We run our own fleet of automated guided vehicles in several warehouses, and our workshop pays for every repair. We need a differential drive wheel unit: two driven wheels under a swivelling mount, steering by the difference in their speeds.

1. One unit carries and moves 1,000 kg. The whole of it may briefly rest on one wheel.
2. Travel at 1 m/s or more, and climb 5% ramps all shift. Stop from full speed within 0.3 m, and hold on the ramp with the power off.
3. Supply is 48 V, with 1,200 W for traction. 24 V is also available.
4. Swivel at least 120° each way, and report the angle without a reference run after a power cut.
5. Both wheels must keep driving when one stands 20 mm higher than the other.
6. Our mounting face lies at most 170 mm above the floor. The unit turns within a 450 mm circle and clears 15 mm of debris.
7. The vehicle frame has twelve holes for M8 screws and two for 6 mm dowels, all on a 168 mm circle, and a 149 mm register 5 mm deep. The frame is open inside the register. Cables leave there, and nothing else may stand more than 20 mm above the face.
8. Duty is 4,000 hours a year for five years in dry, dusty halls.
9. A worn wheel is changed on the vehicle in 20 minutes with hand tools, and any spare fits. Other repairs are done on the bench.
10. Mass is at most 50 kg, for our lift table.
11. We take 400 units a year, at a works cost of at most 3,500 dollars.
12. The maker should be an ordinary machine builder with machining, sheet metal and welding in house, and suppliers for castings, forgings, gears, heat treatment, grinding, plastics, rubber and coating.

---

**What the floor asks of the wheels**

Each wheel bears 1,000 × 9.81 / 2 = 4.9 kN, or 9.8 kN when it stands alone. On a 5% ramp, with 2% assumed for rolling, the unit needs 9,810 × 0.07 = 687 N. Stopping from 1 m/s within 0.3 m takes 1.67 m/s², or 1,670 N.

I choose 125 mm wheels, which leave height for a swivel under the 170 mm face. The ramp then needs 21.5 N m a wheel and the stop 52 N m. At 1 m/s the wheel turns at 153 rpm.

**Fitting two motors inside a 450 mm circle**

A 48 V, 600 W servo on a 60 mm frame gives 1.91 N m rated and 5.73 peak at 3,000 rpm. With brake and encoder it is 132 mm long.

| Choice | Alternative | Why it loses | Taken |
|---|---|---|---|
| Motor position | In line with the axle | 2 × 132 of motor, 32 of side plates and 136 of hubs and wheels make 432 wide; with 125 wheels that sweeps 450, with no room for cables | Side by side, shafts opposed |
| Uneven floor | Rigid axle | A 20 mm step lifts one wheel, and steering goes with it | Box rocking on one lengthwise axis |
| Uneven floor | Two sprung arms | Two sets of pivots and springs | As above |
| Swivel | Central stem in two bearings | It fills the middle, where the cables must rise | Four-point ball ring with an open bore |
| Box | Iron casting | Pattern and cores for 400 a year, and every seat still has to be machined | Bolted steel plates |

Side by side, the unit is 384 mm over the wheels and sweeps √(384² + 125²) = 404 mm. The second drive is the first turned by half a turn, so left and right use the same pieces.

**From 3,000 rpm to the wheel**

The ramp asks for a ratio of at least 21.5 / (1.91 × 0.93) = 12.1, and the speed allows at most 3,000 / 153 = 19.6. Two spur stages (27:43 and 20:51) bridge the 70.5 mm from motor to axle. A planetary hub (sun 18, planets 21, ring 60) gives 4.33. Together they make 17.6.

| At each wheel | Needed | Given |
|---|---|---|
| Speed | 153 rpm | 170 rpm |
| Continuous torque | 21.5 N m | 1.91 × 17.6 × 0.93 = 31 N m |
| Peak torque | 52 N m, or 65 N m from the full 1.12 m/s | 93 N m |
| Parking force, both wheels | 490 N | 2 × 2 N m × 17.6 / 0.0625 m = 1,126 N |

The sun has no bearing. It hangs on a loose tooth coupling and floats until the three planets share the load. Teeth are hobbed or broached, and those of 16MnCr5 then hardened, but none are ground. The price decides this, and some noise is the cost.

**Keeping the vehicle's weight off the gears**

The wheel shaft and planet carrier are one piece in two 50 × 72 × 15 taper roller bearings, set back to back with the tread's middle between their pressure centres. Even with the whole 4.9 kN radial load on one bearing, (36 / 4.9)^(10/3) gives 770 million turns, about 75,000 h at 170 rpm.

Eight M5 screws hold the hub. With 9.8 kN on one wheel, 40 mm outside the joint, the moment is 392 N m and the most loaded screw takes about 2.3 kN.

The wheel is centred by a pilot and fixed by six M6 screws and two 4 mm dowels. One dowel enters a radial slot in the core, so any spare fits. A pressed seal sleeve, ground to length, holds the bearing setting through a wheel change.

**Rocking without losing height**

The rock axis crosses the axle. Trunnions of 40 mm run in greased bronze bushes in two lugs. The lugs are round below, so rocking takes no floor clearance. The top plate thins from 18 to 10 mm toward its long edges to give the box room.

The range is ±5°, or 328 × sin 5° = 28.6 mm between the wheels. The raised wheel stays about 10 mm below the mounting face.

With all the load on one wheel, steel lands on the end walls meet the plate 63 mm from the axis. They bear 9.81 × 164 / 63 = 25.5 kN, or 12.8 kN each; on 14 × 16 mm that is 57 MPa. Polyurethane pads cushion the end of the travel.

At the motor's corner of the box, half of the 9.8 kN on a single wheel acts 72 mm outside the joint: 4.9 kN × 0.072 m = 353 N m. Two 6 mm dowels 59 mm apart must take it without relying on friction: 6 kN each, or 7.7 kN on the lower one, which also bears the weight. That is 273 MPa in shear, so the unhardened ISO 2338 pins now drawn must become hardened ISO 8734 ones. The upper one enters an upright slot, so any wall fits any drive.

**Swivel, stop and angle**

Thirty-two 10 mm balls run on a 138 mm circle. With all the load on one wheel the ring must hold 9.81 kN × 164 mm = 1,609 N m. The worst ball then bears (9,810/32 + 4 × 1,609/(0.138 × 32)) / sin 45° = 2.5 kN.

At rated torque the wheels turn the mount with 500 N × 0.328 m = 164 N m, so no steering motor is needed. A steel block in an arc groove stops the swivel at ±135°. A 24-tooth pinion on the 105-tooth outer ring makes 3.3 turns over that range, hence a multi-turn absolute encoder.

**Cables that twist**

Six motor cables are clamped beside their glands on a low bridge. They rise with the encoder cable through a 51 mm collar. The vehicle must hold the harness only at its plugs, at least 0.77 m from the clamps; the twist is then 135 / 0.77 = 175° a metre against a rating of 180.

**Pieces and how they are made**

At 400 a year I buy no dies or patterns; the treads need a simple mould. Shapes suit bar, plate and standard cutters.

| Pieces | Material | Process |
|---|---|---|
| Outer and inner ring | 42CrMo4 | Turn, drill, harden, grind; hob the outer |
| Hub housing, wheel shaft, trunnions | 42CrMo4 | Turn, machine, harden the trunnions, grind; broach the hub's teeth |
| Stop block, filling plug | 42CrMo4 | Mill; turn |
| Spur gears, countershaft, sun, planets, pins | 16MnCr5 | Turn, cut teeth where needed, harden, grind seats |
| Top plate, lugs, end walls, side plates, gear cases | C45 | Mill |
| Wheel cores, cable collar | C45 | Turn |
| Seal sleeves | 100Cr6 | Turn, harden, grind |
| Star plate, bottom cover | DC01 | Laser |
| Cable bridge | S355 | Laser |
| Bushes, thrust washers | Phosphor bronze | Turn; laser |
| Encoder pinion | Acetal | Turn, hob |
| Treads | Polyurethane, 93 Shore A | Cast on the core, turn |

Broached teeth need an open run-out, so the bore widens behind them. Each side plate is reamed together with its gear case. Motors, encoders, bearings, balls, seals, plugs and fasteners are bought.

**Building and mending it**

1. Build each drive on the bench: carrier, hub, side plate, gears, case, motor.
2. Join both drives with the end walls; add pads, cable bridge, clamps and cover.
3. Slide on thrust washers and lugs; fit the circlips.
4. Fill the slewing ring, screw it and the encoder to the top plate, and lower the plate onto the lugs.
5. Fit the cable guide, then the wheels.

A wheel comes off outward after six screws. Nipples grease the pivots and the ring.

**Check against the brief**

| Target | Verdict |
|---|---|
| 1,000 kg | To be tested; 4.9 kN a wheel |
| All load on one wheel | To be tested with hardened wall dowels; lands at 57 MPa |
| 1 m/s | Met: 1.12 m/s |
| 5% ramp | Force met: 1,000 N rated against 687 N; motor heat in the box over a shift to be tested |
| Stop in 0.3 m | To be tested; 3.0 kN gives about 0.2 m if the treads grip at 0.31 |
| Hold without power | Met: 1,126 N against 490 N |
| 48 V, 1,200 W, 24 V | To be measured: with the unit's own 42 kg the ramp takes 716 N × 1.12 m/s / (0.93 × 0.78) = 1,100 W, efficiencies assumed; the vehicle's drive must limit the draw when accelerating |
| Swivel 120° | Met: 135° each way |
| Angle after a power cut | Met: absolute encoder |
| 20 mm between wheels | Met: 28.6 mm |
| Face at 170 mm | Met: 151.5 mm |
| 450 mm circle | Met: 404 mm |
| 15 mm floor clearance | Met when new: 20.5 mm under the hubs; the tread's sink and wear may take 5.5 mm |
| Vehicle's holes and register | Met in nominal size: twelve M8 and two 6 mm holes on 168 mm, pilot 149 × 5 mm; its fit and height need tolerances |
| 20 mm above the face | Met: collar 14.5 mm |
| 20,000 h in dust | To be tested |
| Wheel in 20 minutes | To be tested; any spare fits |
| 50 kg | Met: 42 kg estimated, to be weighed |
| 400 a year | Not shown; no dedicated dies, but the machine hours must be worked out |
| 3,500 dollars | Not costed, which must be done before release; served by unground teeth, shared left and right pieces, and no patterns |
| Ordinary machine builder | Met: milling, turning and laser in house; gears, hardening, grinding, plastics and treads from suppliers |

Of these weak spots I accept the first two; the others stay open:

- A motor or hub change means opening the box.
- Side plate and gear case stay a matched pair.
- The rock pivots have no seals and rely on fresh grease: they need seals, or a greasing interval proven in dust.
- The cable twist has only 3% in hand: the buyer must be asked for a longer free harness.
- A runaway into the swivel stop dents its groove, whose ends need hard inserts.

design.py (build123d, millimetres) builds the pieces and their assembly, and ends with product, the parts list, where each made piece names the folder of its shop programs. Its other words: bodies: what moves as one, the first standing still; joins: how the copies of a body hold; joints: a tree, each at 0 in the pose drawn; holds_by: the pair that keeps a setting, or hand, or load; stops: copies that meet at the end of a range; couples: gears, screws, belts and cables; cables: drawn only; order: each copy with the way it comes from, and how far; show: about six seconds of the product at work; stands: false if it is held, hung or bolted down; mounted: what a wall, door or bench holds; bends: pressed aside as the other moves; part_of: the larger machine; carries: the load of its use; yearly: how many are made in a year; spec: the ratings, loads, sizes and flows of such a product; drives: what moves each axis; tools: tool points with their payload; tolerances: datums, sizes and fits that matter, by piece. Part 1 of 3:

FILE: design.py
"""AGV differential drive wheel unit: two hub-geared servo wheels on a box that rocks under a slewing ring."""

import math
from collections import namedtuple

from build123d import *


# ------------------------------------------------------------------ general
LEAD = 0.5  # lead-in chamfer of seats, spigots and shaft ends
BREAK = 0.3  # chamfer of small holes
SLIP = 0.02  # play of a ground or bought pilot, taken off the shaft
TURNED_SLIP = 0.05  # play of a turned one
LASER_PLAY = 0.3  # added to holes that the laser cuts
TIGHT = 0.01  # a k5 bearing seat or an m6 dowel over its nominal size
DRILL_POINT = 140
PRESSURE_ANGLE = 20
Screw = namedtuple("Screw", "d pitch head_d key clear sink_d sink")  # ISO 4762, with its clearance hole and counterbore
M3 = Screw(3, 0.5, 5.5, 2.5, 3.4, 6.5, 3.3)
M4 = Screw(4, 0.7, 7, 3, 4.5, 8, 4.3)
M5 = Screw(5, 0.8, 8.5, 4, 5.5, 9.5, 6.5)
M6 = Screw(6, 1, 10, 5, 6.6, 11, 6.3)
M8 = Screw(8, 1.25, 13, 6, 9, 15, 8.5)
M12 = Screw(12, 1.75, 18, 10, 13.5, 20, 12.3)
Tapped = namedtuple("Tapped", "screw depth")  # a blind thread, drilled two pitches deeper
Reamed = namedtuple("Reamed", "d depth")  # a blind reamed hole, drilled REAM_ROOM deeper
REAM_ROOM = 1
REAM_STOCK = 0.2
Gear = namedtuple("Gear", "module teeth backlash shift", defaults=(0.05, 0))
Bearing = namedtuple("Bearing", "bore d width ring_d")
Taper = namedtuple("Taper", "bore d width cup angle")
Circlip = namedtuple("Circlip", "groove_d thick groove_w back eye hole")


def polar(r, angle):
    return (r * math.cos(math.radians(angle)), r * math.sin(math.radians(angle)))


def bolt_circle(d, count, start=0):
    return [polar(d / 2, start + k * 360 / count) for k in range(count)]


def corners(x, y):
    return [(x, y), (-x, y), (-x, -y), (x, -y)]


def tip_d(gear):
    return gear.module * (gear.teeth + 2 + 2 * gear.shift)


def centres(a, b):
    return a.module * ((a.teeth + b.teeth) / 2 + a.shift + b.shift)


def meshing(angle, gear, mate, line):
    """The angle of a mate that lies in the direction line from a gear which stands at angle."""
    return line + 180 + (180 - (angle - line) * gear.teeth) / mate.teeth


# ------------------------------------------------------------------ wheels
WHEEL_D = 125
AXLE_Z = WHEEL_D / 2
TRACK = 328
TREAD_W = 56
TREAD_EDGE_R = 2.5
TREAD_CROWN = 0.3
CORE_D = 112
CORE_GROOVES = (10, 26, 42)  # with a knurl between them, they key the tread along the axle and round it
CORE_GROOVE_W = 4
CORE_GROOVE_D = 109
CORE_BORE = 92
CORE_WEB = 10
WHEEL_PILOT_D = 23
WHEEL_PCD = 38
WHEEL_SCREWS = bolt_circle(WHEEL_PCD, 6)
WHEEL_DOWEL_ANGLE = -30
WHEEL_DOWELS = bolt_circle(WHEEL_PCD, 2, WHEEL_DOWEL_ANGLE)
SMALL_DOWEL_D = 4
SMALL_DOWEL_L = 20
# The core takes its second dowel in a radial slot, so that any wheel fits any shaft and both dowels bear torque
DOWEL_SLOT_W = 4.05  # each flank within 0.015 of its place, taken from the pilot and the round hole
DOWEL_SLOT_RUN = 0.3  # between the centres of its round ends
WHEEL_Y = (TRACK - TREAD_W) / 2
WHEEL_FACE_Y = WHEEL_Y + TREAD_W

# ------------------------------------------------------------------ box
BOX_L = 236
BOX_W = 248
BOX_H = 70
BOX_TOP = AXLE_Z + BOX_H / 2
BOX_BOTTOM = AXLE_Z - BOX_H / 2
WALL_T = 16
WALL_X = BOX_L / 2 - WALL_T
SIDE_T = 16
SIDE_Y = BOX_W / 2 - SIDE_T
GROOVE_W = 30
GROOVE_DEPTH = 3
TONGUE_W = GROOVE_W - 0.3  # it only guides the wall onto the dowels
TONGUE_L = GROOVE_DEPTH - 0.2
WALL_SCREW_RISE = 21
SIDE_SCREW_Y = 117
CASE_SCREW_Y = 92
WALL_SCREWS = [(y, s * WALL_SCREW_RISE) for y in (-SIDE_SCREW_Y, CASE_SCREW_Y, SIDE_SCREW_Y) for s in (1, -1)]
WALL_THREAD = Tapped(M6, 12.5)
WALL_DOWEL_RISE = 29.5  # two dowels take the wheel's moment at each corner of the box: in the gear case at the motor's end, in the side plate at the other
WALL_DOWELS = [(y, s * WALL_DOWEL_RISE) for y in (-SIDE_SCREW_Y, CASE_SCREW_Y) for s in (1, -1)]
WALL_DOWEL = Reamed(6, 7)
SIDE_DOWEL = Reamed(6, 9.5)
SIDE_END_DOWELS = [(-WALL_X, s * WALL_DOWEL_RISE, SIDE_SCREW_Y - SIDE_Y) for s in (1, -1)]
WALL_DOWEL_L = 16
# The upper dowel of each corner enters an upright slot, so that any wall fits any drive and both dowels bear the moment
WALL_SLOT_W = 6.02  # within 0.015
ROCK_RANGE = 5
LAND_Y = (56, 70)  # steel rock stops on the end walls: with the whole payload on one wheel each bears 13 kN, 57 MPa
LAND_R = 6.5
PAD_Y = 43  # pads, which cushion the last degree of the rock, above and cover screws below
PAD_D = 12
PAD_H = 5
PAD_STUD = 6
EDGE_THREAD = Tapped(M4, 8)
COVER_T = 2  # bottom cover
COVER_L = 230
COVER_W = 232
COVER_R = 8
SHEET_HOLE_D = M4.clear + LASER_PLAY
COVER_SCREWS = corners(WALL_X + WALL_T / 2, PAD_Y)

# ------------------------------------------------------------------ gear train
MOTOR_PINION = Gear(1, 27)
COUNTER_GEAR = Gear(1, 43)
COUNTER_PINION = Gear(1, 20)
INPUT_GEAR = Gear(1, 51)
SUN = Gear(1, 18)
PLANET = Gear(1, 21)
ANNULUS = Gear(1, 60, -0.05)
COUPLING = Gear(0.7, 18)  # the sun has no bearing: it hangs on this loose tooth coupling, and floats until the planets share the load
COUPLING_SOCKET = COUPLING._replace(backlash=-0.05)
PLANETS = 3
COUNTER_X = centres(INPUT_GEAR, COUNTER_PINION)
MOTOR_X = COUNTER_X + centres(COUNTER_GEAR, MOTOR_PINION)
PLANET_PINS = bolt_circle(2 * centres(SUN, PLANET), PLANETS)
HUB_RATIO = 1 + ANNULUS.teeth / SUN.teeth
RATIO = HUB_RATIO * INPUT_GEAR.teeth / COUNTER_PINION.teeth * COUNTER_GEAR.teeth / MOTOR_PINION.teeth
EFFICIENCY = 0.93
COUNTER_ANGLE = meshing(0, INPUT_GEAR, COUNTER_PINION, 0)
MOTOR_ANGLE = meshing(COUNTER_ANGLE, COUNTER_GEAR, MOTOR_PINION, 0)
GEAR_BEARING = Bearing(15, 28, 7, 19.2)  # 6902 on the countershaft: 40,000 h at the rated torque
JOURNAL_D = GEAR_BEARING.bore + TIGHT
COLLAR_D = 17.4  # shoulders that touch the inner rings only
INPUT_BEARING = Bearing(20, 32, 7, 23.8)  # 6804
INPUT_JOURNAL_D = INPUT_BEARING.bore + TIGHT
INPUT_HUB_D = 23
GEAR_FLOAT = 0.3  # end play of the shafts, so that closing the case does not load their bearings
GEAR_W = 10
COUNTER_GEAR_W = 9
GEAR_BOSS = 1
GEAR_HUB_D = 24
KEY_W = 5  # DIN 6885 A
KEY_SINK = 3
KEY_RISE = 2.3
LONG_KEY = 20
SHORT_KEY = 10

# ------------------------------------------------------------------ servo motor with a 60 frame
MOTOR_TORQUE = 1.91
MOTOR_PEAK = 5.73
MOTOR_RPM = 3000
MOTOR_FRAME = 60
MOTOR_FLANGE_T = 7
MOTOR_L = 80
BRAKE_L = 30
FEEDBACK_L = 22
MOTOR_PILOT_D = 50
MOTOR_PILOT_H = 3
MOTOR_PCD = 70
MOTOR_FLUTE_R = 5.5
MOTOR_SHAFT_D = 14
MOTOR_SHAFT_L = 30
MOTOR_KEY_Z = 18
ROTOR_D = 30
MOTOR_SCREWS = [(MOTOR_X + x, y) for x, y in bolt_circle(MOTOR_PCD, 4, 45)]
MOTOR_THREAD = Tapped(M5, 6.5)
GLAND_L = 6
ORING_CORD = 1.5
ORING_SEAT_D = 54
ORING_SEAT_DEPTH = 1.2
PINION_W = 10
PINION_L = 17.5
PINION_SCREW_Z = 13.8

# ------------------------------------------------------------------ gear case
CASE_T = 34
CASE_Y = SIDE_Y - CASE_T
CASE_BACK = 42  # how far it reaches past the axle
CASE_FLOOR = 12
CASE_ROOM = CASE_T - CASE_FLOOR
CASE_POCKETS = [(0, tip_d(INPUT_GEAR) + 3), (COUNTER_X, tip_d(COUNTER_GEAR) + 3), (MOTOR_X, tip_d(MOTOR_PINION) + 5)]
CASE_PILOT_DEPTH = MOTOR_PILOT_H + 0.5
GEAR_SEATS = [(0, INPUT_BEARING, 27), (COUNTER_X, GEAR_BEARING, 20)]  # x, bearing, and the relief that clears its inner ring
RELIEF_DEPTH = 0.6
CASE_SCREWS = corners(36, 29)
CASE_SINK = 11
CASE_THREAD = Tapped(M5, 9)
CASE_DOWELS = [(92, 30), (92, -30)]
CASE_DOWEL = Reamed(SMALL_DOWEL_D, 7)
CASE_END_DOWELS = [(WALL_X, s * WALL_DOWEL_RISE, CASE_SCREW_Y - CASE_Y) for s in (1, -1)]
GEAR_Y = CASE_Y + CASE_FLOOR
SHAFT_Y = GEAR_Y - GEAR_BEARING.width
SHAFT_SPAN = CASE_ROOM + GEAR_BEARING.width  # from a shaft's inner end to its outer bearing
SHAFT_L = SHAFT_SPAN + GEAR_BEARING.width
COUNTER_GEAR_L = COUNTER_GEAR_W + 2 * GEAR_BOSS
COUNTER_SEAT = GEAR_BEARING.width + COUNTER_GEAR_L
COUNTER_KEY_Z = COUNTER_SEAT - COUNTER_GEAR_L / 2
INPUT_TEETH_Z = SHAFT_SPAN - GEAR_BOSS - GEAR_W
COUPLING_L = 16
COUPLING_BORE = COUPLING.module * (COUPLING.teeth - 2)
COUPLING_ROOT_D = COUPLING.module * (COUPLING.teeth + 2.5)
INPUT_BORE = 15  # leaves the sun's quill free

# ------------------------------------------------------------------ planetary hub
HUB_Y = BOX_W / 2
HUB_D = 84
HUB_L = 57
HUB_PILOT_D = 66
HUB_SPIGOT_D = HUB_PILOT_D - TURNED_SLIP
HUB_PILOT_H = 2.5
HUB_RECESS = 3
HUB_SCREWS = [p for angle in (33, 50) for p in corners(*polar(37, angle))]
HUB_THREAD = Tapped(M5, 8.5)
ANNULUS_W = 13
ANNULUS_TIP_D = ANNULUS.module * (ANNULUS.teeth - 2)
ANNULUS_ROOT_D = ANNULUS.module * (ANNULUS.teeth + 2.5)
# Two taper roller bearings 32910 (C 36 kN, C0 56 kN) stand back to back, their pressure centres 29.5 apart with the tread's middle between them
WHEEL_BEARING = Taper(50, 72, 15, 12, 13)
CONE_SEAT_D = WHEEL_BEARING.bore + 0.02  # m6
CUP_SEAT_D = WHEEL_BEARING.d - 0.03  # N7
HUB_BEARING_Z = 17
HUB_CUP_Z = HUB_BEARING_Z + WHEEL_BEARING.width - WHEEL_BEARING.cup
HUB_CLIP_Z = HUB_BEARING_Z + WHEEL_BEARING.width
HUB_CLIP = Circlip(75, 2.5, 2.65, 6.4, 7.8, 3)  # DIN 472, 72 mm: the spacer between the two cups
HUB_ROOM_D = 70  # clears the inner bearing's cage
SEAL_D = 75
SEAL_W = 7
SLEEVE_D = 55
SLEEVE_BORE = CONE_SEAT_D - 0.04  # pressed on, so that no grease creeps under it and the setting outlasts a change of wheel
SLEEVE_Y = HUB_Y + HUB_CLIP_Z + HUB_CLIP.thick + WHEEL_BEARING.width
SLEEVE_L = WHEEL_FACE_Y - CORE_WEB - SLEEVE_Y  # ground to suit, so that the wheel, drawn home on the shaft, preloads the bearings by 0.03
WHEEL_THREAD = Tapped(M6, 14)
WHEEL_DOWEL = Reamed(SMALL_DOWEL_D, 10)
CENTRE_HOLE_D = 5
PLANET_W = 12
PLANET_PLAY = 0.1
NEEDLE = Bearing(8, 12, 10, 8)  # HK0810
PLANET_BORE = NEEDLE.d - 0.025  # grips the drawn cup
NEEDLE_PLAY = 0.02
SHIM_D = 14
SHIM_T = 0.5
CARRIER_D = 56  # a cage in one piece with the wheel shaft, whose two cheeks hold each planet pin at both ends
CHEEK_T = 5
WINDOW_W = 27  # its round corners clear the planet's teeth at both ends of the planet's play
WINDOW_H = PLANET_W + 2 * (SHIM_T + PLANET_PLAY)
WINDOW_R = 3.5
WINDOW_FLOOR = 5  # from the axis
CARRIER_T = WINDOW_H + 2 * CHEEK_T
CARRIER_Y = HUB_Y + HUB_BEARING_Z - CARRIER_T
CARRIER_BORE = 22
CARRIER_BORE_DEPTH = CHEEK_T + WINDOW_H + 1.5
CARRIER_RECESS = 7  # in the side plate
SHAFT_FACE = WHEEL_FACE_Y - CORE_WEB - CARRIER_Y
PIN_HOLE = Reamed(NEEDLE.bore - 0.03, 23)
PIN_L = PIN_HOLE.depth
SUN_W = 13
SUN_PLAY = 0.4  # at each end, where a pip meets the gear case or the carrier
SUN_Y = SHAFT_Y - RELIEF_DEPTH + SUN_PLAY
SUN_L = CARRIER_Y + CARRIER_BORE_DEPTH - SUN_PLAY - SUN_Y
PIP_D = 6
PIP_L = 1
SUN_Z = SUN_L - PIP_L - SUN_W
QUILL_D = 10.5
QUILL_Z = PIP_L + COUPLING_L
QUILL_R = 2

# ------------------------------------------------------------------ rocking pivot
PIVOT_D = 40
TRUNNION_SEAT_D = PIVOT_D - SLIP
TRUNNION_D = PIVOT_D - 0.12  # the bush closes by 0.06 as it is pressed in
FLANGE_D = 60
FLANGE_T = 5
FLANGE_SCREWS = bolt_circle(49, 4, 45)
FLUSH_HEAD_D = 9  # ISO 10642 M4
THRUST_D = 64
THRUST_T = 1.5
END_PLAY = 0.3  # at each lug
CLIP_PLAY = 0.5  # more than the end play, so that the washers take the traction
LUG_W = 82
LUG_T = 38
LUG_RISE = 43
LUG_X = BOX_L / 2 + THRUST_T + END_PLAY
LUG_EDGE = 1
LUG_RECESS_D = 53
LUG_RECESS = 7
LUG_SCREW_Y = 30
LUG_THREAD = Tapped(M12, 22)
LUG_DOWEL_Y = 10.5
LUG_DOWEL = Reamed(10, 12)
LUG_DOWEL_L = 30
BUSH_SEAT_D = 46
BUSH_D = BUSH_SEAT_D + 0.07
BUSH_L = LUG_T - LUG_RECESS
BUSH_GROOVE_D = 42
BUSH_GROOVE_W = 3
PIVOT_GREASE_Z = LUG_X + BUSH_L / 2 - WALL_X  # a flush nipple in the trunnion's centre hole feeds the bush's groove; spent grease flushes both ends
PIVOT_NIPPLE_THREAD = Tapped(M6, 8)
PIVOT_GREASE_DEPTH = 24
PIVOT_CLIP = Circlip(37.5, 1.75, 1.85, 4.4, 6, 2.5)  # DIN 471, 40 mm
PIVOT_CLIP_Z = LUG_X + BUSH_L + CLIP_PLAY - WALL_X
PIVOT_CLIP_ANGLES = (-30, -110)
TRUNNION_L = 55

# ------------------------------------------------------------------ top plate
PLATE_L = 316
PLATE_W = 222
PLATE_R = 55
PLATE_T = 18
PLATE_EDGE_T = 10
PLATE_Z = AXLE_Z + LUG_RISE
PLATE_TOP = PLATE_Z + PLATE_T
PLATE_SLOPE = (PLATE_T - PLATE_EDGE_T) / ((PLATE_W - LUG_W) / 2)
PLATE_BORE = 80
PLATE_RECESS = 3.5
LUG_SCREWS = corners(LUG_X + LUG_T / 2, LUG_SCREW_Y)
LUG_DOWELS = corners(LUG_X + LUG_T / 2, LUG_DOWEL_Y)

# ------------------------------------------------------------------ slewing ring
RING_GEAR = Gear(1.75, 105, 0.08, 0.5)
RING_ANGLE = 3.5
RING_GAP = 3
RING_Z = PLATE_TOP + RING_GAP
RING_TEETH_W = 21
RING_T = 25
RING_FACE_D = 180
RING_PILOT_D = 149
RING_PILOT_H = 5
RING_BORE = 139
MOUNT_PCD = 168  # the vehicle's face: 12 x M8 and two dowels
MOUNT_HOLES = bolt_circle(MOUNT_PCD, 12, 15)
MOUNT_THREAD = Tapped(M8, 12)
MOUNT_DOWELS = bolt_circle(MOUNT_PCD, 2)
MOUNT_DOWEL = Reamed(6, 7)
INNER_D = 137
INNER_BORE = 94
INNER_T = 29.5
INNER_PILOT_D = 100
INNER_PILOT_H = 3
INNER_PCD = 114
INNER_SCREWS = bolt_circle(INNER_PCD, 8, 22.5)
NIPPLES = bolt_circle(INNER_PCD, 2)
NIPPLE_THREAD = Tapped(M6, 14)
NIPPLE_L = 6
NIPPLE_BORE = 1.5
GREASE_D = 3
BALL_D = 10
BALLS = 32
TRAIN_SLACK = 1  # degrees left free, so that the last ball goes in
BALL_PITCH = (360 - TRAIN_SLACK) / BALLS
BALL_R = (INNER_D + RING_BORE) / 4
RACE_Z = 13  # above the top plate
RACE_R = 0.52 * BALL_D
RACE_PLAY = 0.01
SPACER_D = 9
SPACER_L = 3.6
SLEW_SEAL_W = 2.5
SLEW_SEAL_ROOT_D = 133
SLEW_SEAL_Z = (3.5, 24.5)
PLUG_D = 12
PLUG_L = 19.5
PLUG_R = INNER_BORE / 2 + LEAD
PLUG_RELIEF = 0.2
PLUG_THREAD = Tapped(M4, 5)  # for a rod that sets the plug and pulls it
PLUG_PIN_R = 58
PLUG_PIN = Reamed(SMALL_DOWEL_D, 21.5)
PLUG_PIN_L = 28  # its end stands out, to be pulled by and to clock the ring on the top plate
PLUG_PIN_ROOM_D = 4.2
PLUG_PIN_ROOM = 8
SWIVEL_RANGE = 135
# The controller holds the swivel to 90 degrees a second and short of its stop. The stop bears the 490 N m of both motors at their peak (5.9 kN);
# a runaway at full wheel speed (14 J) dents the groove's end by half a millimetre at about 32 kN, a quarter of what shears the block
STOP_R = 83
STOP_ANGLE = 90
STOP_W = 8
STOP_RUN = 22  # between the centres of its round ends
STOP_H = 15
STOP_SEAT = 7.5
STOP_SPREAD = math.degrees(math.asin(STOP_RUN / 2 / STOP_R))
STOP_AT = polar(polar(STOP_R, STOP_SPREAD)[0], STOP_ANGLE)
STOP_SCREW = M3._replace(sink_d=6, sink=5)
STOP_THREAD = Tapped(M3, 8)
STOP_GROOVE_W = 10.5
STOP_GROOVE_DEPTH = 5
STOP_GROOVE_END = SWIVEL_RANGE + STOP_SPREAD - math.degrees((STOP_GROOVE_W - STOP_W + TURNED_SLIP) / 2 / STOP_R)

# ------------------------------------------------------------------ cable guide
STAR_T = 3
STAR_Z = PLATE_TOP + INNER_T
STAR_PCD = 108
STAR_SCREWS = bolt_circle(STAR_PCD, 4, 45)
STAR_THREAD = Tapped(M5, 9)
STAR_TIP_R = 12
STAR_WAIST_R = 56
STAR_WAIST_X = STAR_SCREWS[0][0] + math.sqrt((STAR_WAIST_R + STAR_TIP_R) ** 2 - STAR_SCREWS[0][1] ** 2)
GUIDE_BORE = 51
GUIDE_D = 70
GUIDE_RIM = 2.5
GUIDE_TOP_D = 55
GUIDE_H = 10
GUIDE_SEAT_D = 58
GUIDE_SKIRT = 9
GUIDE_CLIP = Circlip(55, 2, 2.15, 5.6, 7.3, 2.5)  # DIN 471, 58 mm

# ------------------------------------------------------------------ swivel encoder
SENSE_PINION = Gear(1.75, 24, 0.08)
SENSE_LINE = -45
SENSE_AT = polar(centres(RING_GEAR, SENSE_PINION), SENSE_LINE)
SENSE_PITCH = 360 / SENSE_PINION.teeth
SENSE_ANGLE = meshing(RING_ANGLE, RING_GEAR, SENSE_PINION, SENSE_LINE) % SENSE_PITCH - 7 * SENSE_PITCH
SENSE_Z = PLATE_TOP + 2
SENSE_HUB_D = 26
SENSE_HUB_L = 12
SENSE_W = 12
ENCODER_D = 36  # flange with a 20 mm pilot and 3 x M3 on 30
ENCODER_L = 35
ENCODER_PILOT_D = 20
ENCODER_PILOT_H = 5
ENCODER_PCD = 30
ENCODER_SCREWS = bolt_circle(ENCODER_PCD, 3, -55)
ENCODER_SHAFT_D = 6
ENCODER_SHAFT_L = 20  # from the flange
ENCODER_FLAT = 2.5
ENCODER_POCKET_D = 40
ENCODER_WEB = 6
ENCODER_Z = PLATE_TOP - ENCODER_WEB
ENCODER_OUTLET = 160  # direction of its cable
ENCODER_OUTLET_DROP = 28

# ------------------------------------------------------------------ harness
Lead = namedtuple("Lead", "d gland place")  # cable, its gland behind the motor's face, and the left motor's place in the bundle (across, up)
POWER = Lead(10, 66, (3.7, 3.7))
BRAKE = Lead(5, 92, (-4.2, 4.2))
FEEDBACK = Lead(6, 121, (-10, 2))
LEADS = (POWER, BRAKE, FEEDBACK)
SENSE_CABLE_D = 5
SENSE_CABLE_PLACE = (-11.5, -4.5)
BRIDGE_T = 2  # the cable bridge is let into the underside of both gear cases
BRIDGE_SEAT_DEPTH = 5
BRIDGE_SEAT_R = 11
BRIDGE_SEAT_RUN = 32
BRIDGE_Z = BOX_BOTTOM + BRIDGE_SEAT_DEPTH - BRIDGE_T
BRIDGE_DECK = (76, 104)
BRIDGE_CORNER_R = 6
BRIDGE_SCREW_X = 14
BRIDGE_SCREW_INSET = 5
BRIDGE_SCREWS = corners(BRIDGE_SCREW_X, CASE_Y + BRIDGE_SCREW_INSET)
STANDOFF_D = 7.1
STANDOFF_L = 14
CLAMP_X = 27  # a rubber-lined clamp grips each motor cable next to its gland, so that all the rest of it is free to twist
CLAMP_Z = BRIDGE_Z + STANDOFF_L
CLAMP_W = 12
CLAMP_WALL = 2
CLAMP_TAB_T = 1.6
CLAMP_TAB_R = 5
CABLE_BEND_R = 3 * POWER.d + 1
BUNDLE_BEND_R = 35
RISER_Z = 143  # where the bundle begins to bend out of the collar
RISER_HEADING = -40
COIL_R = 51
COIL_PITCH = 19
COIL_LEAN = 5  # by which its front lies higher than its middle
COIL_TURNS = 1.75  # after the first, tighter curl
COIL_TAIL = 22  # straight on to the tie
POLE_W = 7.9  # Powerpole PP45 housing
POLE_L = 24.6
TIE_W = 3
COIL_TIE_AT = (55, -43.5, 208)
COIL_TIE = (35, 37, 5)  # width, height and corner radius inside the loop
BUNDLE_TIE = (29, 17.5, 5)
POWER_PLUGS = [((116, -33, 217), (1, 0.1, -0.1)), ((113, -57, 206), (1, -0.2, -0.15))]
DATA_PLUGS = [((104, -70, 194), (0.65, -0.2, -0.7)), ((116, -30, 193), (0.75, 0.05, -0.65))]
CAN_PLUG = ((90, -80, 193), (0.6, -0.5, -0.6))
BRAKE_ENDS = [((100, -48, 222), (1, 0, 0.15)), ((118, -45, 212), (1, 0, 0))]
FERRULES = [((114, -52, 224), (1, -0.3, -0.1)), ((114, -44, 226), (1, 0.3, 0.2)), ((142, -47, 203), (0.5, 0, -1)), ((141, -46, 220), (0.5, 0, 1))]

# ------------------------------------------------------------------ turned profiles: (diameter, z) or (diameter, z, chamfer)
CORE_OUT = [(CORE_D, 0), (CORE_D, TREAD_W)]
CORE_IN = [(CORE_BORE, 0, 1), (CORE_BORE, TREAD_W - CORE_WEB, 1), (WHEEL_PILOT_D, TREAD_W - CORE_WEB, LEAD), (WHEEL_PILOT_D, TREAD_W, BREAK)]
HUB_OUT = [(HUB_SPIGOT_D, -HUB_PILOT_H, LEAD), (HUB_SPIGOT_D, 0), (HUB_D, 0, LEAD), (HUB_D, HUB_L, 1)]
HUB_IN = [(ANNULUS_TIP_D, -HUB_PILOT_H, LEAD), (ANNULUS_TIP_D, ANNULUS_W), (HUB_ROOM_D, ANNULUS_W), (HUB_ROOM_D, HUB_CUP_Z), (CUP_SEAT_D, HUB_CUP_Z),
          (CUP_SEAT_D, HUB_L - SEAL_W, LEAD), (SEAL_D, HUB_L - SEAL_W), (SEAL_D, HUB_L, LEAD)]
WHEEL_SHAFT_OUT = [(CARRIER_D, 0, LEAD), (CARRIER_D, CARRIER_T, BREAK), (CONE_SEAT_D, CARRIER_T), (CONE_SEAT_D, SHAFT_FACE, LEAD),
                   (WHEEL_PILOT_D - TURNED_SLIP, SHAFT_FACE), (WHEEL_PILOT_D - TURNED_SLIP, SHAFT_FACE + CORE_WEB, LEAD)]
SLEEVE_OUT = [(SLEEVE_D, 0, BREAK), (SLEEVE_D, SLEEVE_L, LEAD)]
SLEEVE_IN = [(SLEEVE_BORE, 0, LEAD), (SLEEVE_BORE, SLEEVE_L, BREAK)]
PLANET_OUT = [(tip_d(PLANET), 0, BREAK), (tip_d(PLANET), PLANET_W, BREAK)]
PLANET_IN = [(PLANET_BORE, 0, BREAK), (PLANET_BORE, PLANET_W, BREAK)]
PIN_OUT = [(NEEDLE.bore, 0, BREAK), (NEEDLE.bore, PIN_L, LEAD)]
SUN_OUT = [(PIP_D, 0, BREAK), (PIP_D, PIP_L), (tip_d(COUPLING), PIP_L, LEAD), (tip_d(COUPLING), SUN_Z), (tip_d(SUN), SUN_Z, BREAK), (tip_d(SUN), SUN_Z + SUN_W, LEAD),
           (PIP_D, SUN_Z + SUN_W), (PIP_D, SUN_L, BREAK)]
COUNTER_OUT = [(JOURNAL_D, 0, LEAD), (JOURNAL_D, COUNTER_SEAT), (tip_d(COUNTER_PINION), COUNTER_SEAT, BREAK), (tip_d(COUNTER_PINION), SHAFT_SPAN - LEAD, BREAK),
               (COLLAR_D, SHAFT_SPAN - LEAD), (COLLAR_D, SHAFT_SPAN), (JOURNAL_D, SHAFT_SPAN), (JOURNAL_D, SHAFT_L, LEAD)]
COUNTER_GEAR_OUT = [(COLLAR_D, 0), (COLLAR_D, GEAR_BOSS), (tip_d(COUNTER_GEAR), GEAR_BOSS, BREAK), (tip_d(COUNTER_GEAR), GEAR_BOSS + COUNTER_GEAR_W, BREAK),
                    (COLLAR_D, GEAR_BOSS + COUNTER_GEAR_W), (COLLAR_D, COUNTER_GEAR_L)]
COUNTER_GEAR_IN = [(GEAR_BEARING.bore, 0, BREAK), (GEAR_BEARING.bore, COUNTER_GEAR_L, BREAK)]
INPUT_GEAR_OUT = [(INPUT_JOURNAL_D, 0, LEAD), (INPUT_JOURNAL_D, INPUT_BEARING.width), (INPUT_HUB_D, INPUT_BEARING.width), (INPUT_HUB_D, INPUT_TEETH_Z),
                  (tip_d(INPUT_GEAR), INPUT_TEETH_Z, BREAK), (tip_d(INPUT_GEAR), INPUT_TEETH_Z + GEAR_W, BREAK), (INPUT_HUB_D, INPUT_TEETH_Z + GEAR_W),
                  (INPUT_HUB_D, SHAFT_SPAN), (INPUT_JOURNAL_D, SHAFT_SPAN), (INPUT_JOURNAL_D, SHAFT_L, LEAD)]
INPUT_GEAR_IN = [(COUPLING_BORE, 0, BREAK), (COUPLING_BORE, COUPLING_L, LEAD), (INPUT_BORE, COUPLING_L), (INPUT_BORE, SHAFT_L, LEAD)]
PINION_OUT = [(tip_d(MOTOR_PINION), 0, BREAK), (tip_d(MOTOR_PINION), PINION_W, BREAK), (GEAR_HUB_D, PINION_W), (GEAR_HUB_D, PINION_L, BREAK)]
PINION_IN = [(MOTOR_SHAFT_D, 0, LEAD), (MOTOR_SHAFT_D, PINION_L, BREAK)]
TRUNNION_OUT = [(FLANGE_D - 0.2, 0), (FLANGE_D - 0.2, FLANGE_T, BREAK), (TRUNNION_SEAT_D, FLANGE_T), (TRUNNION_SEAT_D, WALL_T),
                (TRUNNION_D, WALL_T), (TRUNNION_D, TRUNNION_L, LEAD)]
BUSH_OUT = [(BUSH_D, 0, LEAD), (BUSH_D, BUSH_L, LEAD)]
BUSH_IN = [(PIVOT_D, 0, LEAD), (PIVOT_D, BUSH_L, LEAD)]
RING_OUT = [(tip_d(RING_GEAR), 0, LEAD), (tip_d(RING_GEAR), RING_TEETH_W, LEAD), (RING_FACE_D, RING_TEETH_W), (RING_FACE_D, RING_T, LEAD),
            (RING_PILOT_D, RING_T), (RING_PILOT_D, RING_T + RING_PILOT_H, 1)]
RING_IN = [(RING_BORE, 0, LEAD), (RING_BORE, RING_T + RING_PILOT_H, 1)]
INNER_OUT = [(INNER_PILOT_D - TURNED_SLIP, -INNER_PILOT_H, LEAD), (INNER_PILOT_D - TURNED_SLIP, 0), (INNER_D, 0, LEAD), (INNER_D, INNER_T, LEAD)]
INNER_IN = [(INNER_BORE, -INNER_PILOT_H, LEAD), (INNER_BORE, INNER_T, LEAD)]
PLUG_OUT = [(PLUG_D - TURNED_SLIP, 0, LEAD), (PLUG_D - TURNED_SLIP, PLUG_L, BREAK)]
GUIDE_OUT = [(GUIDE_SEAT_D - 0.1, -GUIDE_SKIRT, LEAD), (GUIDE_SEAT_D - 0.1, 0), (GUIDE_D, 0), (GUIDE_D, GUIDE_RIM), (GUIDE_TOP_D, GUIDE_H)]
GUIDE_IN = [(GUIDE_BORE, -GUIDE_SKIRT, 1.5), (GUIDE_BORE, GUIDE_H, 1)]
SENSE_OUT = [(SENSE_HUB_D, 0, LEAD), (SENSE_HUB_D, SENSE_HUB_L), (tip_d(SENSE_PINION), SENSE_HUB_L), (tip_d(SENSE_PINION), SENSE_HUB_L + SENSE_W, BREAK)]
SENSE_IN = [(ENCODER_SHAFT_D, 0, BREAK), (ENCODER_SHAFT_D, SENSE_HUB_L + SENSE_W, BREAK)]


# ------------------------------------------------------------------ sketches and cutters that several pieces share
def contour(profile, bore=False):
    """The points (radius, z) of a turned outside or bore, from end face to end face, with its chamfers."""
    points = [Vector(p[0] / 2, p[1]) for p in profile]
    along_face = Vector(1 if bore else -1, 0)
    chain = [points[0] + along_face, *points, points[-1] + along_face]
    out = []
    for corner, before, at, after in zip(profile, chain, points, chain[2:]):
        out += [at + (side - at).normalized() * corner[2] for side in (before, after)] if len(corner) > 2 else [at]
    return [(p.X, p.Y) for p in out]


def section(outside, inside=None):
    """Half the section of a turned piece, to be revolved about Z."""
    back = contour(inside, bore=True) if inside else [(0, outside[0][1]), (0, outside[-1][1])]
    with BuildSketch(Plane.XZ) as half:
        Polygon(*contour(outside), *back[::-1], align=None)
    return half.sketch


def band(inner_d, outer_d, z, width):
    """The section of a plain ring or of a groove."""
    return section([(outer_d, z), (outer_d, z + width)], [(inner_d, z), (inner_d, z + width)])


def flank(gear, root_r, tip_r, shares=(0, 0.4, 1)):
    """The upper involute flank of the tooth on +X as (radius, angle), from root to tip."""
    alpha = math.radians(PRESSURE_ANGLE)
    base_r = gear.module * gear.teeth / 2 * math.cos(alpha)
    half = (math.pi / 2 + 2 * gear.shift * math.tan(alpha) - gear.backlash / gear.module) / gear.teeth + math.tan(alpha) - alpha
    start = max(root_r, base_r)
    radii = ([root_r] if root_r < base_r else []) + [start + (tip_r - start) * t for t in shares]
    rolls = [math.acos(min(base_r / r, 1)) for r in radii]
    return [(r, math.degrees(half - math.tan(a) + a)) for r, a in zip(radii, rolls)]


def toothed(gear, root_r, tip_r):
    """A wheel's outline with a tooth on +X."""
    upper = [polar(r, a) for r, a in flank(gear, root_r, tip_r)]
    lower = [(x, -y) for x, y in upper]
    pitch = 360 / gear.teeth
    with BuildLine() as tooth:
        for side in (lower, upper):
            ThreePointArc(*side[-3:])
            if len(side) > 3:
                Line(*side[:2])
        ThreePointArc(lower[-1], (tip_r, 0), upper[-1])
        ThreePointArc(upper[0], polar(root_r, pitch / 2), Vector(lower[0]).rotate(Axis.Z, pitch))
    with BuildSketch() as wheel:
        make_face([edge.rotate(Axis.Z, k * pitch) for k in range(gear.teeth) for edge in tooth.edges()])
    return wheel.sketch


def tooth_gaps(gear, z):
    """What the hob takes from a blank, drawn at the height z."""
    tip_r = tip_d(gear) / 2
    with BuildSketch(Plane.XY.offset(z)) as gaps:
        Circle(tip_r + 1)
        add(toothed(gear, tip_r - 2.25 * gear.module, tip_r + 0.1), mode=Mode.SUBTRACT)
    return gaps.sketch


def inner_teeth(gear, bore, root_d, z):
    """What the broach takes from a bore, drawn at the height z."""
    with BuildSketch(Plane.XY.offset(z)) as teeth:
        add(toothed(gear, bore / 2 - 0.1, root_d / 2))
    return teeth.sketch


def keyway(bore):
    """The DIN 6885 keyway of a hub, toward +X."""
    with BuildSketch() as slot:
        Rectangle(bore / 2 + KEY_RISE, KEY_W, align=(Align.MIN, Align.CENTER))
    return slot.sketch


def keyseat(shaft_d, z, length):
    """The floor of a shaft's DIN 6885 key seat, facing +X."""
    with BuildSketch(Plane.YZ.offset(shaft_d / 2 - KEY_SINK)) as floor:
        with Locations((0, z)):
            SlotOverall(length, KEY_W, rotation=90)
    return floor.sketch


def blind(d, depth, drill_d, drill_depth, lead):
    """A blind hole below z = 0 that ends in its pilot drill's point."""
    point = drill_d / 2 / math.tan(math.radians(DRILL_POINT / 2))
    mouth = [(d / 2 + lead, 0), (d / 2, -lead)] if lead else [(d / 2, 0)]
    with BuildPart() as hole:
        with BuildSketch(Plane.XZ):
            Polygon((0, 0), *mouth, (d / 2, -depth), (drill_d / 2, -depth), (drill_d / 2, -drill_depth), (0, -drill_depth - point), align=None)
        revolve(axis=Axis.Z)
    return hole.part


def tapped(thread, drilled=0):
    screw = thread.screw
    return blind(screw.d, thread.depth, screw.d - screw.pitch, drilled or thread.depth + 2 * screw.pitch, 0)


def reamed(hole):
    return blind(hole.d, hole.depth, hole.d - REAM_STOCK, hole.depth + REAM_ROOM, BREAK)


def slotted(hole, width):
    """A dowel's hole, opened to a short slot along X."""
    with BuildPart() as slot:
        add(reamed(hole))
        with BuildSketch():
            SlotCenterToCenter(DOWEL_SLOT_RUN, width)
        extrude(amount=-hole.depth)
    return slot.part


def seat(d, depth, lead=LEAD):
    """A flat-bottomed seat below z = 0, with its lead-in."""
    with BuildPart() as recess:
        revolve(section([(d, -depth), (d, -lead), (d + 2 * lead, 0)]), Axis.Z)
    return recess.part


def centre_hole():
    """The 60 degree centre in a shaft's end."""
    with BuildPart() as cone:
        Cone(0, CENTRE_HOLE_D / 2, CENTRE_HOLE_D * math.cos(math.radians(30)), align=(Align.CENTER, Align.CENTER, Align.MAX))
    return cone.part


def from_above(points, z):
    return [Pos(x, y, z) for x, y in points]


def from_below(points, z):
    return [Pos(x, y, z) * Rot(180, 0, 0) for x, y in points]


def from_side(points, normal):
    return [Plane(point, z_dir=normal).location for point in points]


RACE_OFFSET = (RACE_R - BALL_D / 2 - RACE_PLAY) * math.cos(math.radians(45))


def raceway(z, side):
    """The gothic arch that touches each ball at two points; side is 1 in the outer ring and -1 on the inner one."""
    with BuildSketch(Plane.XZ) as arch:
        with Locations((BALL_R - side * RACE_OFFSET, z - RACE_OFFSET)):
            Circle(RACE_R)
        with Locations((BALL_R - side * RACE_OFFSET, z + RACE_OFFSET)):
            Circle(RACE_R, mode=Mode.INTERSECT)
    return arch.sketch


# ------------------------------------------------------------------ made pieces: swivel
def make_outer_ring():
    with BuildPart() as ring:
        revolve(section(RING_OUT, RING_IN), Axis.Z)
        revolve(raceway(RACE_Z - RING_GAP, 1), Axis.Z, mode=Mode.SUBTRACT)
        with Locations(*from_above(MOUNT_HOLES, RING_T)):
            add(tapped(MOUNT_THREAD), mode=Mode.SUBTRACT)
        with Locations(*from_above(MOUNT_DOWELS, RING_T)):
            add(reamed(MOUNT_DOWEL), mode=Mode.SUBTRACT)
        with BuildSketch():
            with Locations(STOP_AT):
                SlotCenterToCenter(STOP_RUN, STOP_W)
        extrude(amount=STOP_SEAT, mode=Mode.SUBTRACT)
        with Locations(*from_below([STOP_AT], STOP_SEAT)):
            add(tapped(STOP_THREAD), mode=Mode.SUBTRACT)
        extrude(tooth_gaps(RING_GEAR, 0), RING_TEETH_W, mode=Mode.SUBTRACT)
    return ring.part


def stop_outline():
    with BuildSketch() as outline:
        SlotCenterToCenter(STOP_RUN, STOP_W - TURNED_SLIP)
    return outline.sketch


def make_stop_block():
    """Let into the outer ring's underside, it runs in the top plate's groove; z = 0 is its free face."""
    with BuildPart() as block:
        extrude(stop_outline(), STOP_H)
        chamfer(block.edges().group_by(Axis.Z)[-1], BREAK)
        with Locations(*from_below([(0, 0)], 0)):
            CounterBoreHole(STOP_SCREW.clear / 2, STOP_SCREW.sink_d / 2, STOP_SCREW.sink)
    return block.part


def make_inner_ring():
    with BuildPart() as ring:
        revolve(section(INNER_OUT, INNER_IN), Axis.Z)
        revolve(raceway(RACE_Z, -1), Axis.Z, mode=Mode.SUBTRACT)
        for z in SLEW_SEAL_Z:
            revolve(band(SLEW_SEAL_ROOT_D, RING_BORE, z, SLEW_SEAL_W), Axis.Z, mode=Mode.SUBTRACT)
        with Locations(*from_above(INNER_SCREWS, INNER_T)):
            CounterBoreHole(M6.clear / 2, M6.sink_d / 2, M6.sink)
        with Locations(*from_above(STAR_SCREWS, INNER_T)):
            add(tapped(STAR_THREAD), mode=Mode.SUBTRACT)
        with Locations(*from_above(NIPPLES, INNER_T)):
            add(tapped(NIPPLE_THREAD), mode=Mode.SUBTRACT)
        with BuildSketch(*[Plane((x, y, RACE_Z), z_dir=(x, y, 0)) for x, y in NIPPLES]):
            Circle(GREASE_D / 2)
        extrude(amount=BALL_R - INNER_PCD / 2, mode=Mode.SUBTRACT)
        with BuildSketch(Plane((0, 0, RACE_Z), z_dir=(0, 1, 0))):
            Circle(PLUG_D / 2)
        extrude(amount=BALL_R, mode=Mode.SUBTRACT)
        with Locations(*from_below([(0, PLUG_PIN_R)], 0)):
            add(reamed(PLUG_PIN), mode=Mode.SUBTRACT)
    return ring.part


def make_filling_plug():
    """Closes the hole through which the balls go in; its end carries the raceway on, a little relieved."""
    with BuildPart() as plug:
        revolve(section(PLUG_OUT), Axis.Z)
        with Locations(Pos(0, 0, -PLUG_R) * Rot(90, 0, 0)):
            Torus(BALL_R - PLUG_RELIEF, BALL_D / 2, mode=Mode.SUBTRACT)
        with Locations(Pos(0, 0, PLUG_PIN_R - PLUG_R) * Rot(90, 0, 0)):
            Cylinder(PLUG_PIN.d / 2, 2 * PLUG_D, mode=Mode.SUBTRACT)
        with Locations(*from_below([(0, 0)], 0)):
            add(tapped(PLUG_THREAD), mode=Mode.SUBTRACT)
    return plug.part


def star_outline():
    """Four round tips, joined by hollow arcs."""
    tip = Vector(STAR_SCREWS[0])
    x, y, _ = tip + (Vector(STAR_WAIST_X, 0) - tip).normalized() * STAR_TIP_R
    with BuildSketch() as star:
        with BuildLine():
            with BuildLine(mode=Mode.PRIVATE) as quarter:
                ThreePointArc((x, -y), (STAR_WAIST_X - STAR_WAIST_R, 0), (x, y))
                ThreePointArc((x, y), polar(STAR_PCD / 2 + STAR_TIP_R, 45), (y, x))
            add([edge.rotate(Axis.Z, 90 * k) for k in range(4) for edge in quarter.edges()])
        make_face()
    return star.sketch


def make_star_plate():
    with BuildPart() as star:
        extrude(star_outline(), STAR_T, dir=(0, 0, 1))
        Hole(GUIDE_SEAT_D / 2 + LASER_PLAY)
        with Locations(*STAR_SCREWS):
            Hole((M5.clear + LASER_PLAY) / 2)
    return star.part


def make_cable_collar():
    with BuildPart() as collar:
        revolve(section(GUIDE_OUT, GUIDE_IN), Axis.Z)
        revolve(band(GUIDE_CLIP.groove_d, GUIDE_SEAT_D, -STAR_T - GUIDE_CLIP.groove_w, GUIDE_CLIP.groove_w), Axis.Z, mode=Mode.SUBTRACT)
    return collar.part


def make_encoder_pinion():
    with BuildPart() as pinion:
        revolve(section(SENSE_OUT, SENSE_IN), Axis.Z)
        extrude(tooth_gaps(SENSE_PINION, SENSE_HUB_L), SENSE_W, mode=Mode.SUBTRACT)
        with BuildSketch(Plane((0, 0, SENSE_HUB_L / 2), z_dir=(1, 0, 0))):
            Circle(M4.d / 2)
        extrude(amount=SENSE_HUB_D, mode=Mode.SUBTRACT)
    return pinion.part


def make_top_plate():
    with BuildPart() as plate:
        with BuildSketch():
            RectangleRounded(PLATE_L, PLATE_W, PLATE_R)
        extrude(amount=PLATE_T)
        chamfer(plate.edges().group_by(Axis.Z)[-1], LEAD)
        with BuildSketch(Plane.YZ):  # the underside rises toward both long edges, so that the box can rock
            Polygon((LUG_W / 2, 0), (PLATE_W, 0), (PLATE_W, (PLATE_W - LUG_W / 2) * PLATE_SLOPE), align=None)
            mirror(about=Plane.YZ)
        extrude(amount=PLATE_L, both=True, mode=Mode.SUBTRACT)
        with Locations((0, 0, PLATE_T)):
            add(seat(INNER_PILOT_D, PLATE_RECESS), mode=Mode.SUBTRACT)
            Hole(PLATE_BORE / 2)
        with Locations(*INNER_SCREWS):
            Hole(M6.d / 2)
        with Locations((0, PLUG_PIN_R, PLATE_T)):
            add(blind(PLUG_PIN_ROOM_D, PLUG_PIN_ROOM - LEAD, PLUG_PIN_ROOM_D, PLUG_PIN_ROOM, BREAK), mode=Mode.SUBTRACT)
        with BuildSketch(Plane.XY.offset(PLATE_T)):
            SlotArc(CenterArc((0, 0), STOP_R, STOP_ANGLE - STOP_GROOVE_END, 2 * STOP_GROOVE_END, mode=Mode.PRIVATE), STOP_GROOVE_W)
        extrude(amount=-STOP_GROOVE_DEPTH, mode=Mode.SUBTRACT)
        with Locations(*from_above(LUG_SCREWS, PLATE_T)):
            CounterBoreHole(M12.clear / 2, M12.sink_d / 2, M12.sink)
        with Locations(*from_above(LUG_DOWELS, PLATE_T)):
            CounterSinkHole(LUG_DOWEL.d / 2, LUG_DOWEL.d / 2 + BREAK, counter_sink_angle=90)
        with Locations(SENSE_AT):
            Cylinder(ENCODER_POCKET_D / 2, PLATE_T - ENCODER_WEB, align=(Align.CENTER, Align.CENTER, Align.MIN), mode=Mode.SUBTRACT)
            Hole(ENCODER_PILOT_D / 2)
            with Locations(*ENCODER_SCREWS):
                Hole(M3.clear / 2)
    return plate.part


# ------------------------------------------------------------------ made pieces: rocking pivot
def lug_outline(rise=LUG_RISE):
    with BuildSketch() as outline:
        Circle(LUG_W / 2)
        Rectangle(LUG_W, rise, align=(Align.CENTER, Align.MIN))
    return outline.sketch

def make_lug():
    with BuildPart() as lug:
        extrude(lug_outline(), LUG_T)
        chamfer([e for e in lug.edges().group_by(Axis.Z)[-1] if e.center().Y < LUG_RISE - LUG_EDGE], LUG_EDGE)
        with Locations((0, 0, LUG_T)):
            add(seat(LUG_RECESS_D, LUG_RECESS), mode=Mode.SUBTRACT)
        with Locations(*from_below([(0, 0)], 0)):
            CounterSinkHole(BUSH_SEAT_D / 2, BUSH_SEAT_D / 2 + LEAD, counter_sink_angle=90)
        with Locations(*from_side([(s * LUG_SCREW_Y, LUG_RISE, LUG_T / 2) for s in (1, -1)], (0, 1, 0))):
            add(tapped(LUG_THREAD), mode=Mode.SUBTRACT)
        with Locations(*from_side([(s * LUG_DOWEL_Y, LUG_RISE, LUG_T / 2) for s in (1, -1)], (0, 1, 0))):
            add(reamed(LUG_DOWEL), mode=Mode.SUBTRACT)
    return lug.part


def make_pivot_bush():
    with BuildPart() as bush:
        revolve(section(BUSH_OUT, BUSH_IN), Axis.Z)
        revolve(band(PIVOT_D - 1, BUSH_GROOVE_D, (BUSH_L - BUSH_GROOVE_W) / 2, BUSH_GROOVE_W), Axis.Z, mode=Mode.SUBTRACT)  # holds grease
    return bush.part


def make_thrust_washer():
    with BuildPart() as washer:
        with BuildSketch():
            Circle(THRUST_D / 2)
            Circle(PIVOT_D / 2 + LASER_PLAY, mode=Mode.SUBTRACT)
        extrude(amount=THRUST_T)
    return washer.part


def make_trunnion():
    with BuildPart() as trunnion:
        revolve(section(TRUNNION_OUT), Axis.Z)
        revolve(band(PIVOT_CLIP.groove_d, PIVOT_D + 1, PIVOT_CLIP_Z, PIVOT_CLIP.groove_w), Axis.Z, mode=Mode.SUBTRACT)
        with Locations((0, 0, TRUNNION_L)):
            add(tapped(PIVOT_NIPPLE_THREAD, PIVOT_GREASE_DEPTH), mode=Mode.SUBTRACT)
        with BuildSketch(Plane((0, 0, PIVOT_GREASE_Z), z_dir=(0, -1, 0))):  # opens on the underside, which bears no load
            Circle(GREASE_D / 2)
        extrude(amount=PIVOT_D, mode=Mode.SUBTRACT)
        with Locations(*from_below(FLANGE_SCREWS, 0)):
            CounterSinkHole(M4.clear / 2, FLUSH_HEAD_D / 2, FLANGE_T, 90)
    return trunnion.part


# ------------------------------------------------------------------ made pieces: box
def land_height(y):
    """Where the top plate's sloping underside lies above the axle at the end of the rock, y from the box's middle."""
    cos, sin = polar(1, ROCK_RANGE)
    return (LUG_RISE + (y * cos - LUG_W / 2) * PLATE_SLOPE - y * sin) / (cos + sin * PLATE_SLOPE)


def wall_outline():
    """A rectangle with two raised lands, each of which lies flat on the top plate at one end of the rock."""
    tops = [(y, land_height(y)) for y in LAND_Y]
    feet = [(y + way * math.sqrt(LAND_R ** 2 - (LAND_R + BOX_H / 2 - z) ** 2), BOX_H / 2) for way, (y, z) in zip((-1, 1), tops)]
    with BuildSketch() as outline:
        Rectangle(BOX_W, BOX_H)
        with BuildLine():
            RadiusArc(feet[0], tops[0], -LAND_R)
            Line(*tops)
            RadiusArc(tops[1], feet[1], -LAND_R)
            Polyline(feet[1], (feet[1][0], 0), (feet[0][0], 0), feet[0])
        make_face()
        mirror(about=Plane.YZ)
    return outline.sketch


def make_end_wall():
    """z = 0 is the inner face."""
    with BuildPart() as wall:
        extrude(wall_outline(), WALL_T, dir=(0, 0, 1))
        with BuildSketch(Plane.YZ):
            Rectangle(GROOVE_W, 2 * GROOVE_DEPTH)
        extrude(amount=BOX_W, both=True, mode=Mode.SUBTRACT)
        with Locations(*from_below([(0, 0)], 0)):
            Hole(FLANGE_D / 2, FLANGE_T)
        with Locations(*from_below([(0, 0)], FLANGE_T)):
            CounterSinkHole(PIVOT_D / 2, PIVOT_D / 2 + LEAD, counter_sink_angle=90)
        with Locations(*FLANGE_SCREWS):
            Hole(M4.d / 2)
        with Locations(*from_above(WALL_SCREWS, WALL_T)):
            CounterBoreHole(M6.clear / 2, M6.sink_d / 2, M6.sink)
        with Locations(*from_below(WALL_DOWELS, 0)):
            add(reamed(WALL_DOWEL), mode=Mode.SUBTRACT)
        for up in (1, -1):
            with Locations(*from_side([(s * PAD_Y, up * BOX_H / 2, WALL_T / 2) for s in (1, -1)], (0, up, 0))):
                add(tapped(EDGE_THREAD), mode=Mode.SUBTRACT)
    return wall.part


def make_side_plate():
    """z = 0 is the inner face, which closes the gear case; the axle is the Z axis."""
    with BuildPart() as side:
        with BuildSketch():
            Rectangle(2 * WALL_X, BOX_H)
            Rectangle(2 * (WALL_X + TONGUE_L), TONGUE_W)
        extrude(amount=SIDE_T)
        chamfer([e for e in side.edges().filter_by(Axis.Z) if abs(e.center().X) > WALL_X + LEAD], LEAD)
        chamfer([e for e in side.edges().filter_by(Axis.X) if abs(e.center().Y) > BOX_H / 2 - LEAD], LEAD)
        for x, bearing, relief_d in GEAR_SEATS:
            with Locations(*from_below([(x, 0)], 0)):
                add(seat(bearing.d, bearing.width), mode=Mode.SUBTRACT)
                Hole(relief_d / 2, bearing.width + RELIEF_DEPTH if x else None)
        with Locations((0, 0, SIDE_T)):
            add(seat(HUB_PILOT_D, HUB_RECESS, BREAK), mode=Mode.SUBTRACT)
            Hole(ANNULUS_TIP_D / 2, CARRIER_RECESS)
        with Locations(*from_below(HUB_SCREWS, 0)):
            CounterBoreHole(M5.clear / 2, M5.sink_d / 2, M5.sink)
        with Locations(*from_below(CASE_SCREWS, 0)):
            add(tapped(CASE_THREAD), mode=Mode.SUBTRACT)
        with Locations(*from_below(CASE_DOWELS, 0)):
            CounterSinkHole(SMALL_DOWEL_D / 2, SMALL_DOWEL_D / 2 + BREAK, counter_sink_angle=90)
        for end in (1, -1):
            with Locations(*from_side([(end * WALL_X, s * WALL_SCREW_RISE, SIDE_SCREW_Y - SIDE_Y) for s in (1, -1)], (end, 0, 0))):
                add(tapped(WALL_THREAD), mode=Mode.SUBTRACT)
        with Locations(*from_side(SIDE_END_DOWELS[:1], (-1, 0, 0))):
            add(reamed(SIDE_DOWEL), mode=Mode.SUBTRACT)
        with Locations(Plane(SIDE_END_DOWELS[1], x_dir=(0, 1, 0), z_dir=(-1, 0, 0))):
            add(slotted(SIDE_DOWEL, WALL_SLOT_W), mode=Mode.SUBTRACT)
    return side.part


def make_gear_case():
    """z = 0 is the face for the motor; the axle is the Z axis."""
    with BuildPart() as case:
        with BuildSketch():
            with Locations((-CASE_BACK, 0)):
                Rectangle(CASE_BACK + WALL_X, BOX_H, align=(Align.MIN, Align.CENTER))
        extrude(amount=CASE_T)
        with BuildSketch(Plane.XY.offset(CASE_FLOOR)):
            for x, d in CASE_POCKETS:
                with Locations((x, 0)):
                    Circle(d / 2)
        extrude(amount=CASE_ROOM, mode=Mode.SUBTRACT)
        for x, bearing, relief_d in GEAR_SEATS:
            with Locations((x, 0, CASE_FLOOR)):
                add(seat(bearing.d, bearing.width + GEAR_FLOAT), mode=Mode.SUBTRACT)
                Hole(relief_d / 2, bearing.width + RELIEF_DEPTH)
        with Locations(*from_below([(MOTOR_X, 0)], 0)):
            Hole(CASE_POCKETS[-1][1] / 2)
            Hole(MOTOR_PILOT_D / 2, CASE_PILOT_DEPTH)
            Hole(ORING_SEAT_D / 2, ORING_SEAT_DEPTH)
        with Locations(*from_below(MOTOR_SCREWS, 0)):
            add(tapped(MOTOR_THREAD), mode=Mode.SUBTRACT)
        with Locations(*from_below(CASE_SCREWS, 0)):
            CounterBoreHole(M5.clear / 2, M5.sink_d / 2, CASE_SINK)
        with Locations(*from_above(CASE_DOWELS, CASE_T)):
            add(reamed(CASE_DOWEL), mode=Mode.SUBTRACT)
        with Locations(*from_side([(WALL_X, s * WALL_SCREW_RISE, CASE_SCREW_Y - CASE_Y) for s in (1, -1)], (1, 0, 0))):
            add(tapped(WALL_THREAD), mode=Mode.SUBTRACT)
        with Locations(*from_side(CASE_END_DOWELS[:1], (1, 0, 0))):
            add(reamed(SIDE_DOWEL), mode=Mode.SUBTRACT)
        with Locations(Plane(CASE_END_DOWELS[1], x_dir=(0, 1, 0), z_dir=(1, 0, 0))):
            add(slotted(SIDE_DOWEL, WALL_SLOT_W), mode=Mode.SUBTRACT)
        with BuildSketch(Plane.XZ.offset(-BOX_H / 2)):
            SlotCenterToCenter(BRIDGE_SEAT_RUN, 2 * BRIDGE_SEAT_R)
        extrude(amount=BRIDGE_SEAT_DEPTH, mode=Mode.SUBTRACT)
        with Locations(*from_side([(s * BRIDGE_SCREW_X, BOX_H / 2 - BRIDGE_SEAT_DEPTH, BRIDGE_SCREW_INSET) for s in (1, -1)], (0, 1, 0))):
            add(tapped(EDGE_THREAD), mode=Mode.SUBTRACT)
    return case.part


def make_bottom_cover():
    with BuildPart() as cover:
        with BuildSketch():
            RectangleRounded(COVER_L, COVER_W, COVER_R)
            with Locations(*COVER_SCREWS):
                Circle(SHEET_HOLE_D / 2, mode=Mode.SUBTRACT)
        extrude(amount=COVER_T)
    return cover.part


def cable_rise(lead):
    """The height of a cable's middle over the face on which its clamp stands."""
    return lead.d / 2 + CLAMP_WALL


def clamp_reach(lead):
    """From a cable's middle to its clamp's screw."""
    return cable_rise(lead) + CLAMP_TAB_R


CLAMP_SCREWS = [(s * CLAMP_X, s * (CASE_Y - lead.gland + clamp_reach(lead))) for s in (1, -1) for lead in LEADS]


def make_cable_bridge():
    with BuildPart() as bridge:
        with BuildSketch():
            foot_r = BRIDGE_SEAT_R - LASER_PLAY
            RectangleRounded(BRIDGE_SEAT_RUN + 2 * foot_r, 2 * (CASE_Y + foot_r), foot_r)
            RectangleRounded(*BRIDGE_DECK, BRIDGE_CORNER_R)
            with Locations(*BRIDGE_SCREWS):
                Circle(SHEET_HOLE_D / 2, mode=Mode.SUBTRACT)
            with Locations(*CLAMP_SCREWS):
                Circle(STANDOFF_D / 2, mode=Mode.SUBTRACT)
        extrude(amount=BRIDGE_T)
    return bridge.part


# ------------------------------------------------------------------ made pieces: gears, hub and wheel
def make_motor_pinion():
    with BuildPart() as pinion:
        revolve(section(PINION_OUT, PINION_IN), Axis.Z)
        extrude(tooth_gaps(MOTOR_PINION, 0), PINION_W, mode=Mode.SUBTRACT)
        extrude(keyway(MOTOR_SHAFT_D), PINION_L, mode=Mode.SUBTRACT)
        with BuildSketch(Plane((0, 0, PINION_SCREW_Z), z_dir=(0, 1, 0))):
            Circle(M4.d / 2)
        extrude(amount=GEAR_HUB_D, mode=Mode.SUBTRACT)
    return pinion.part
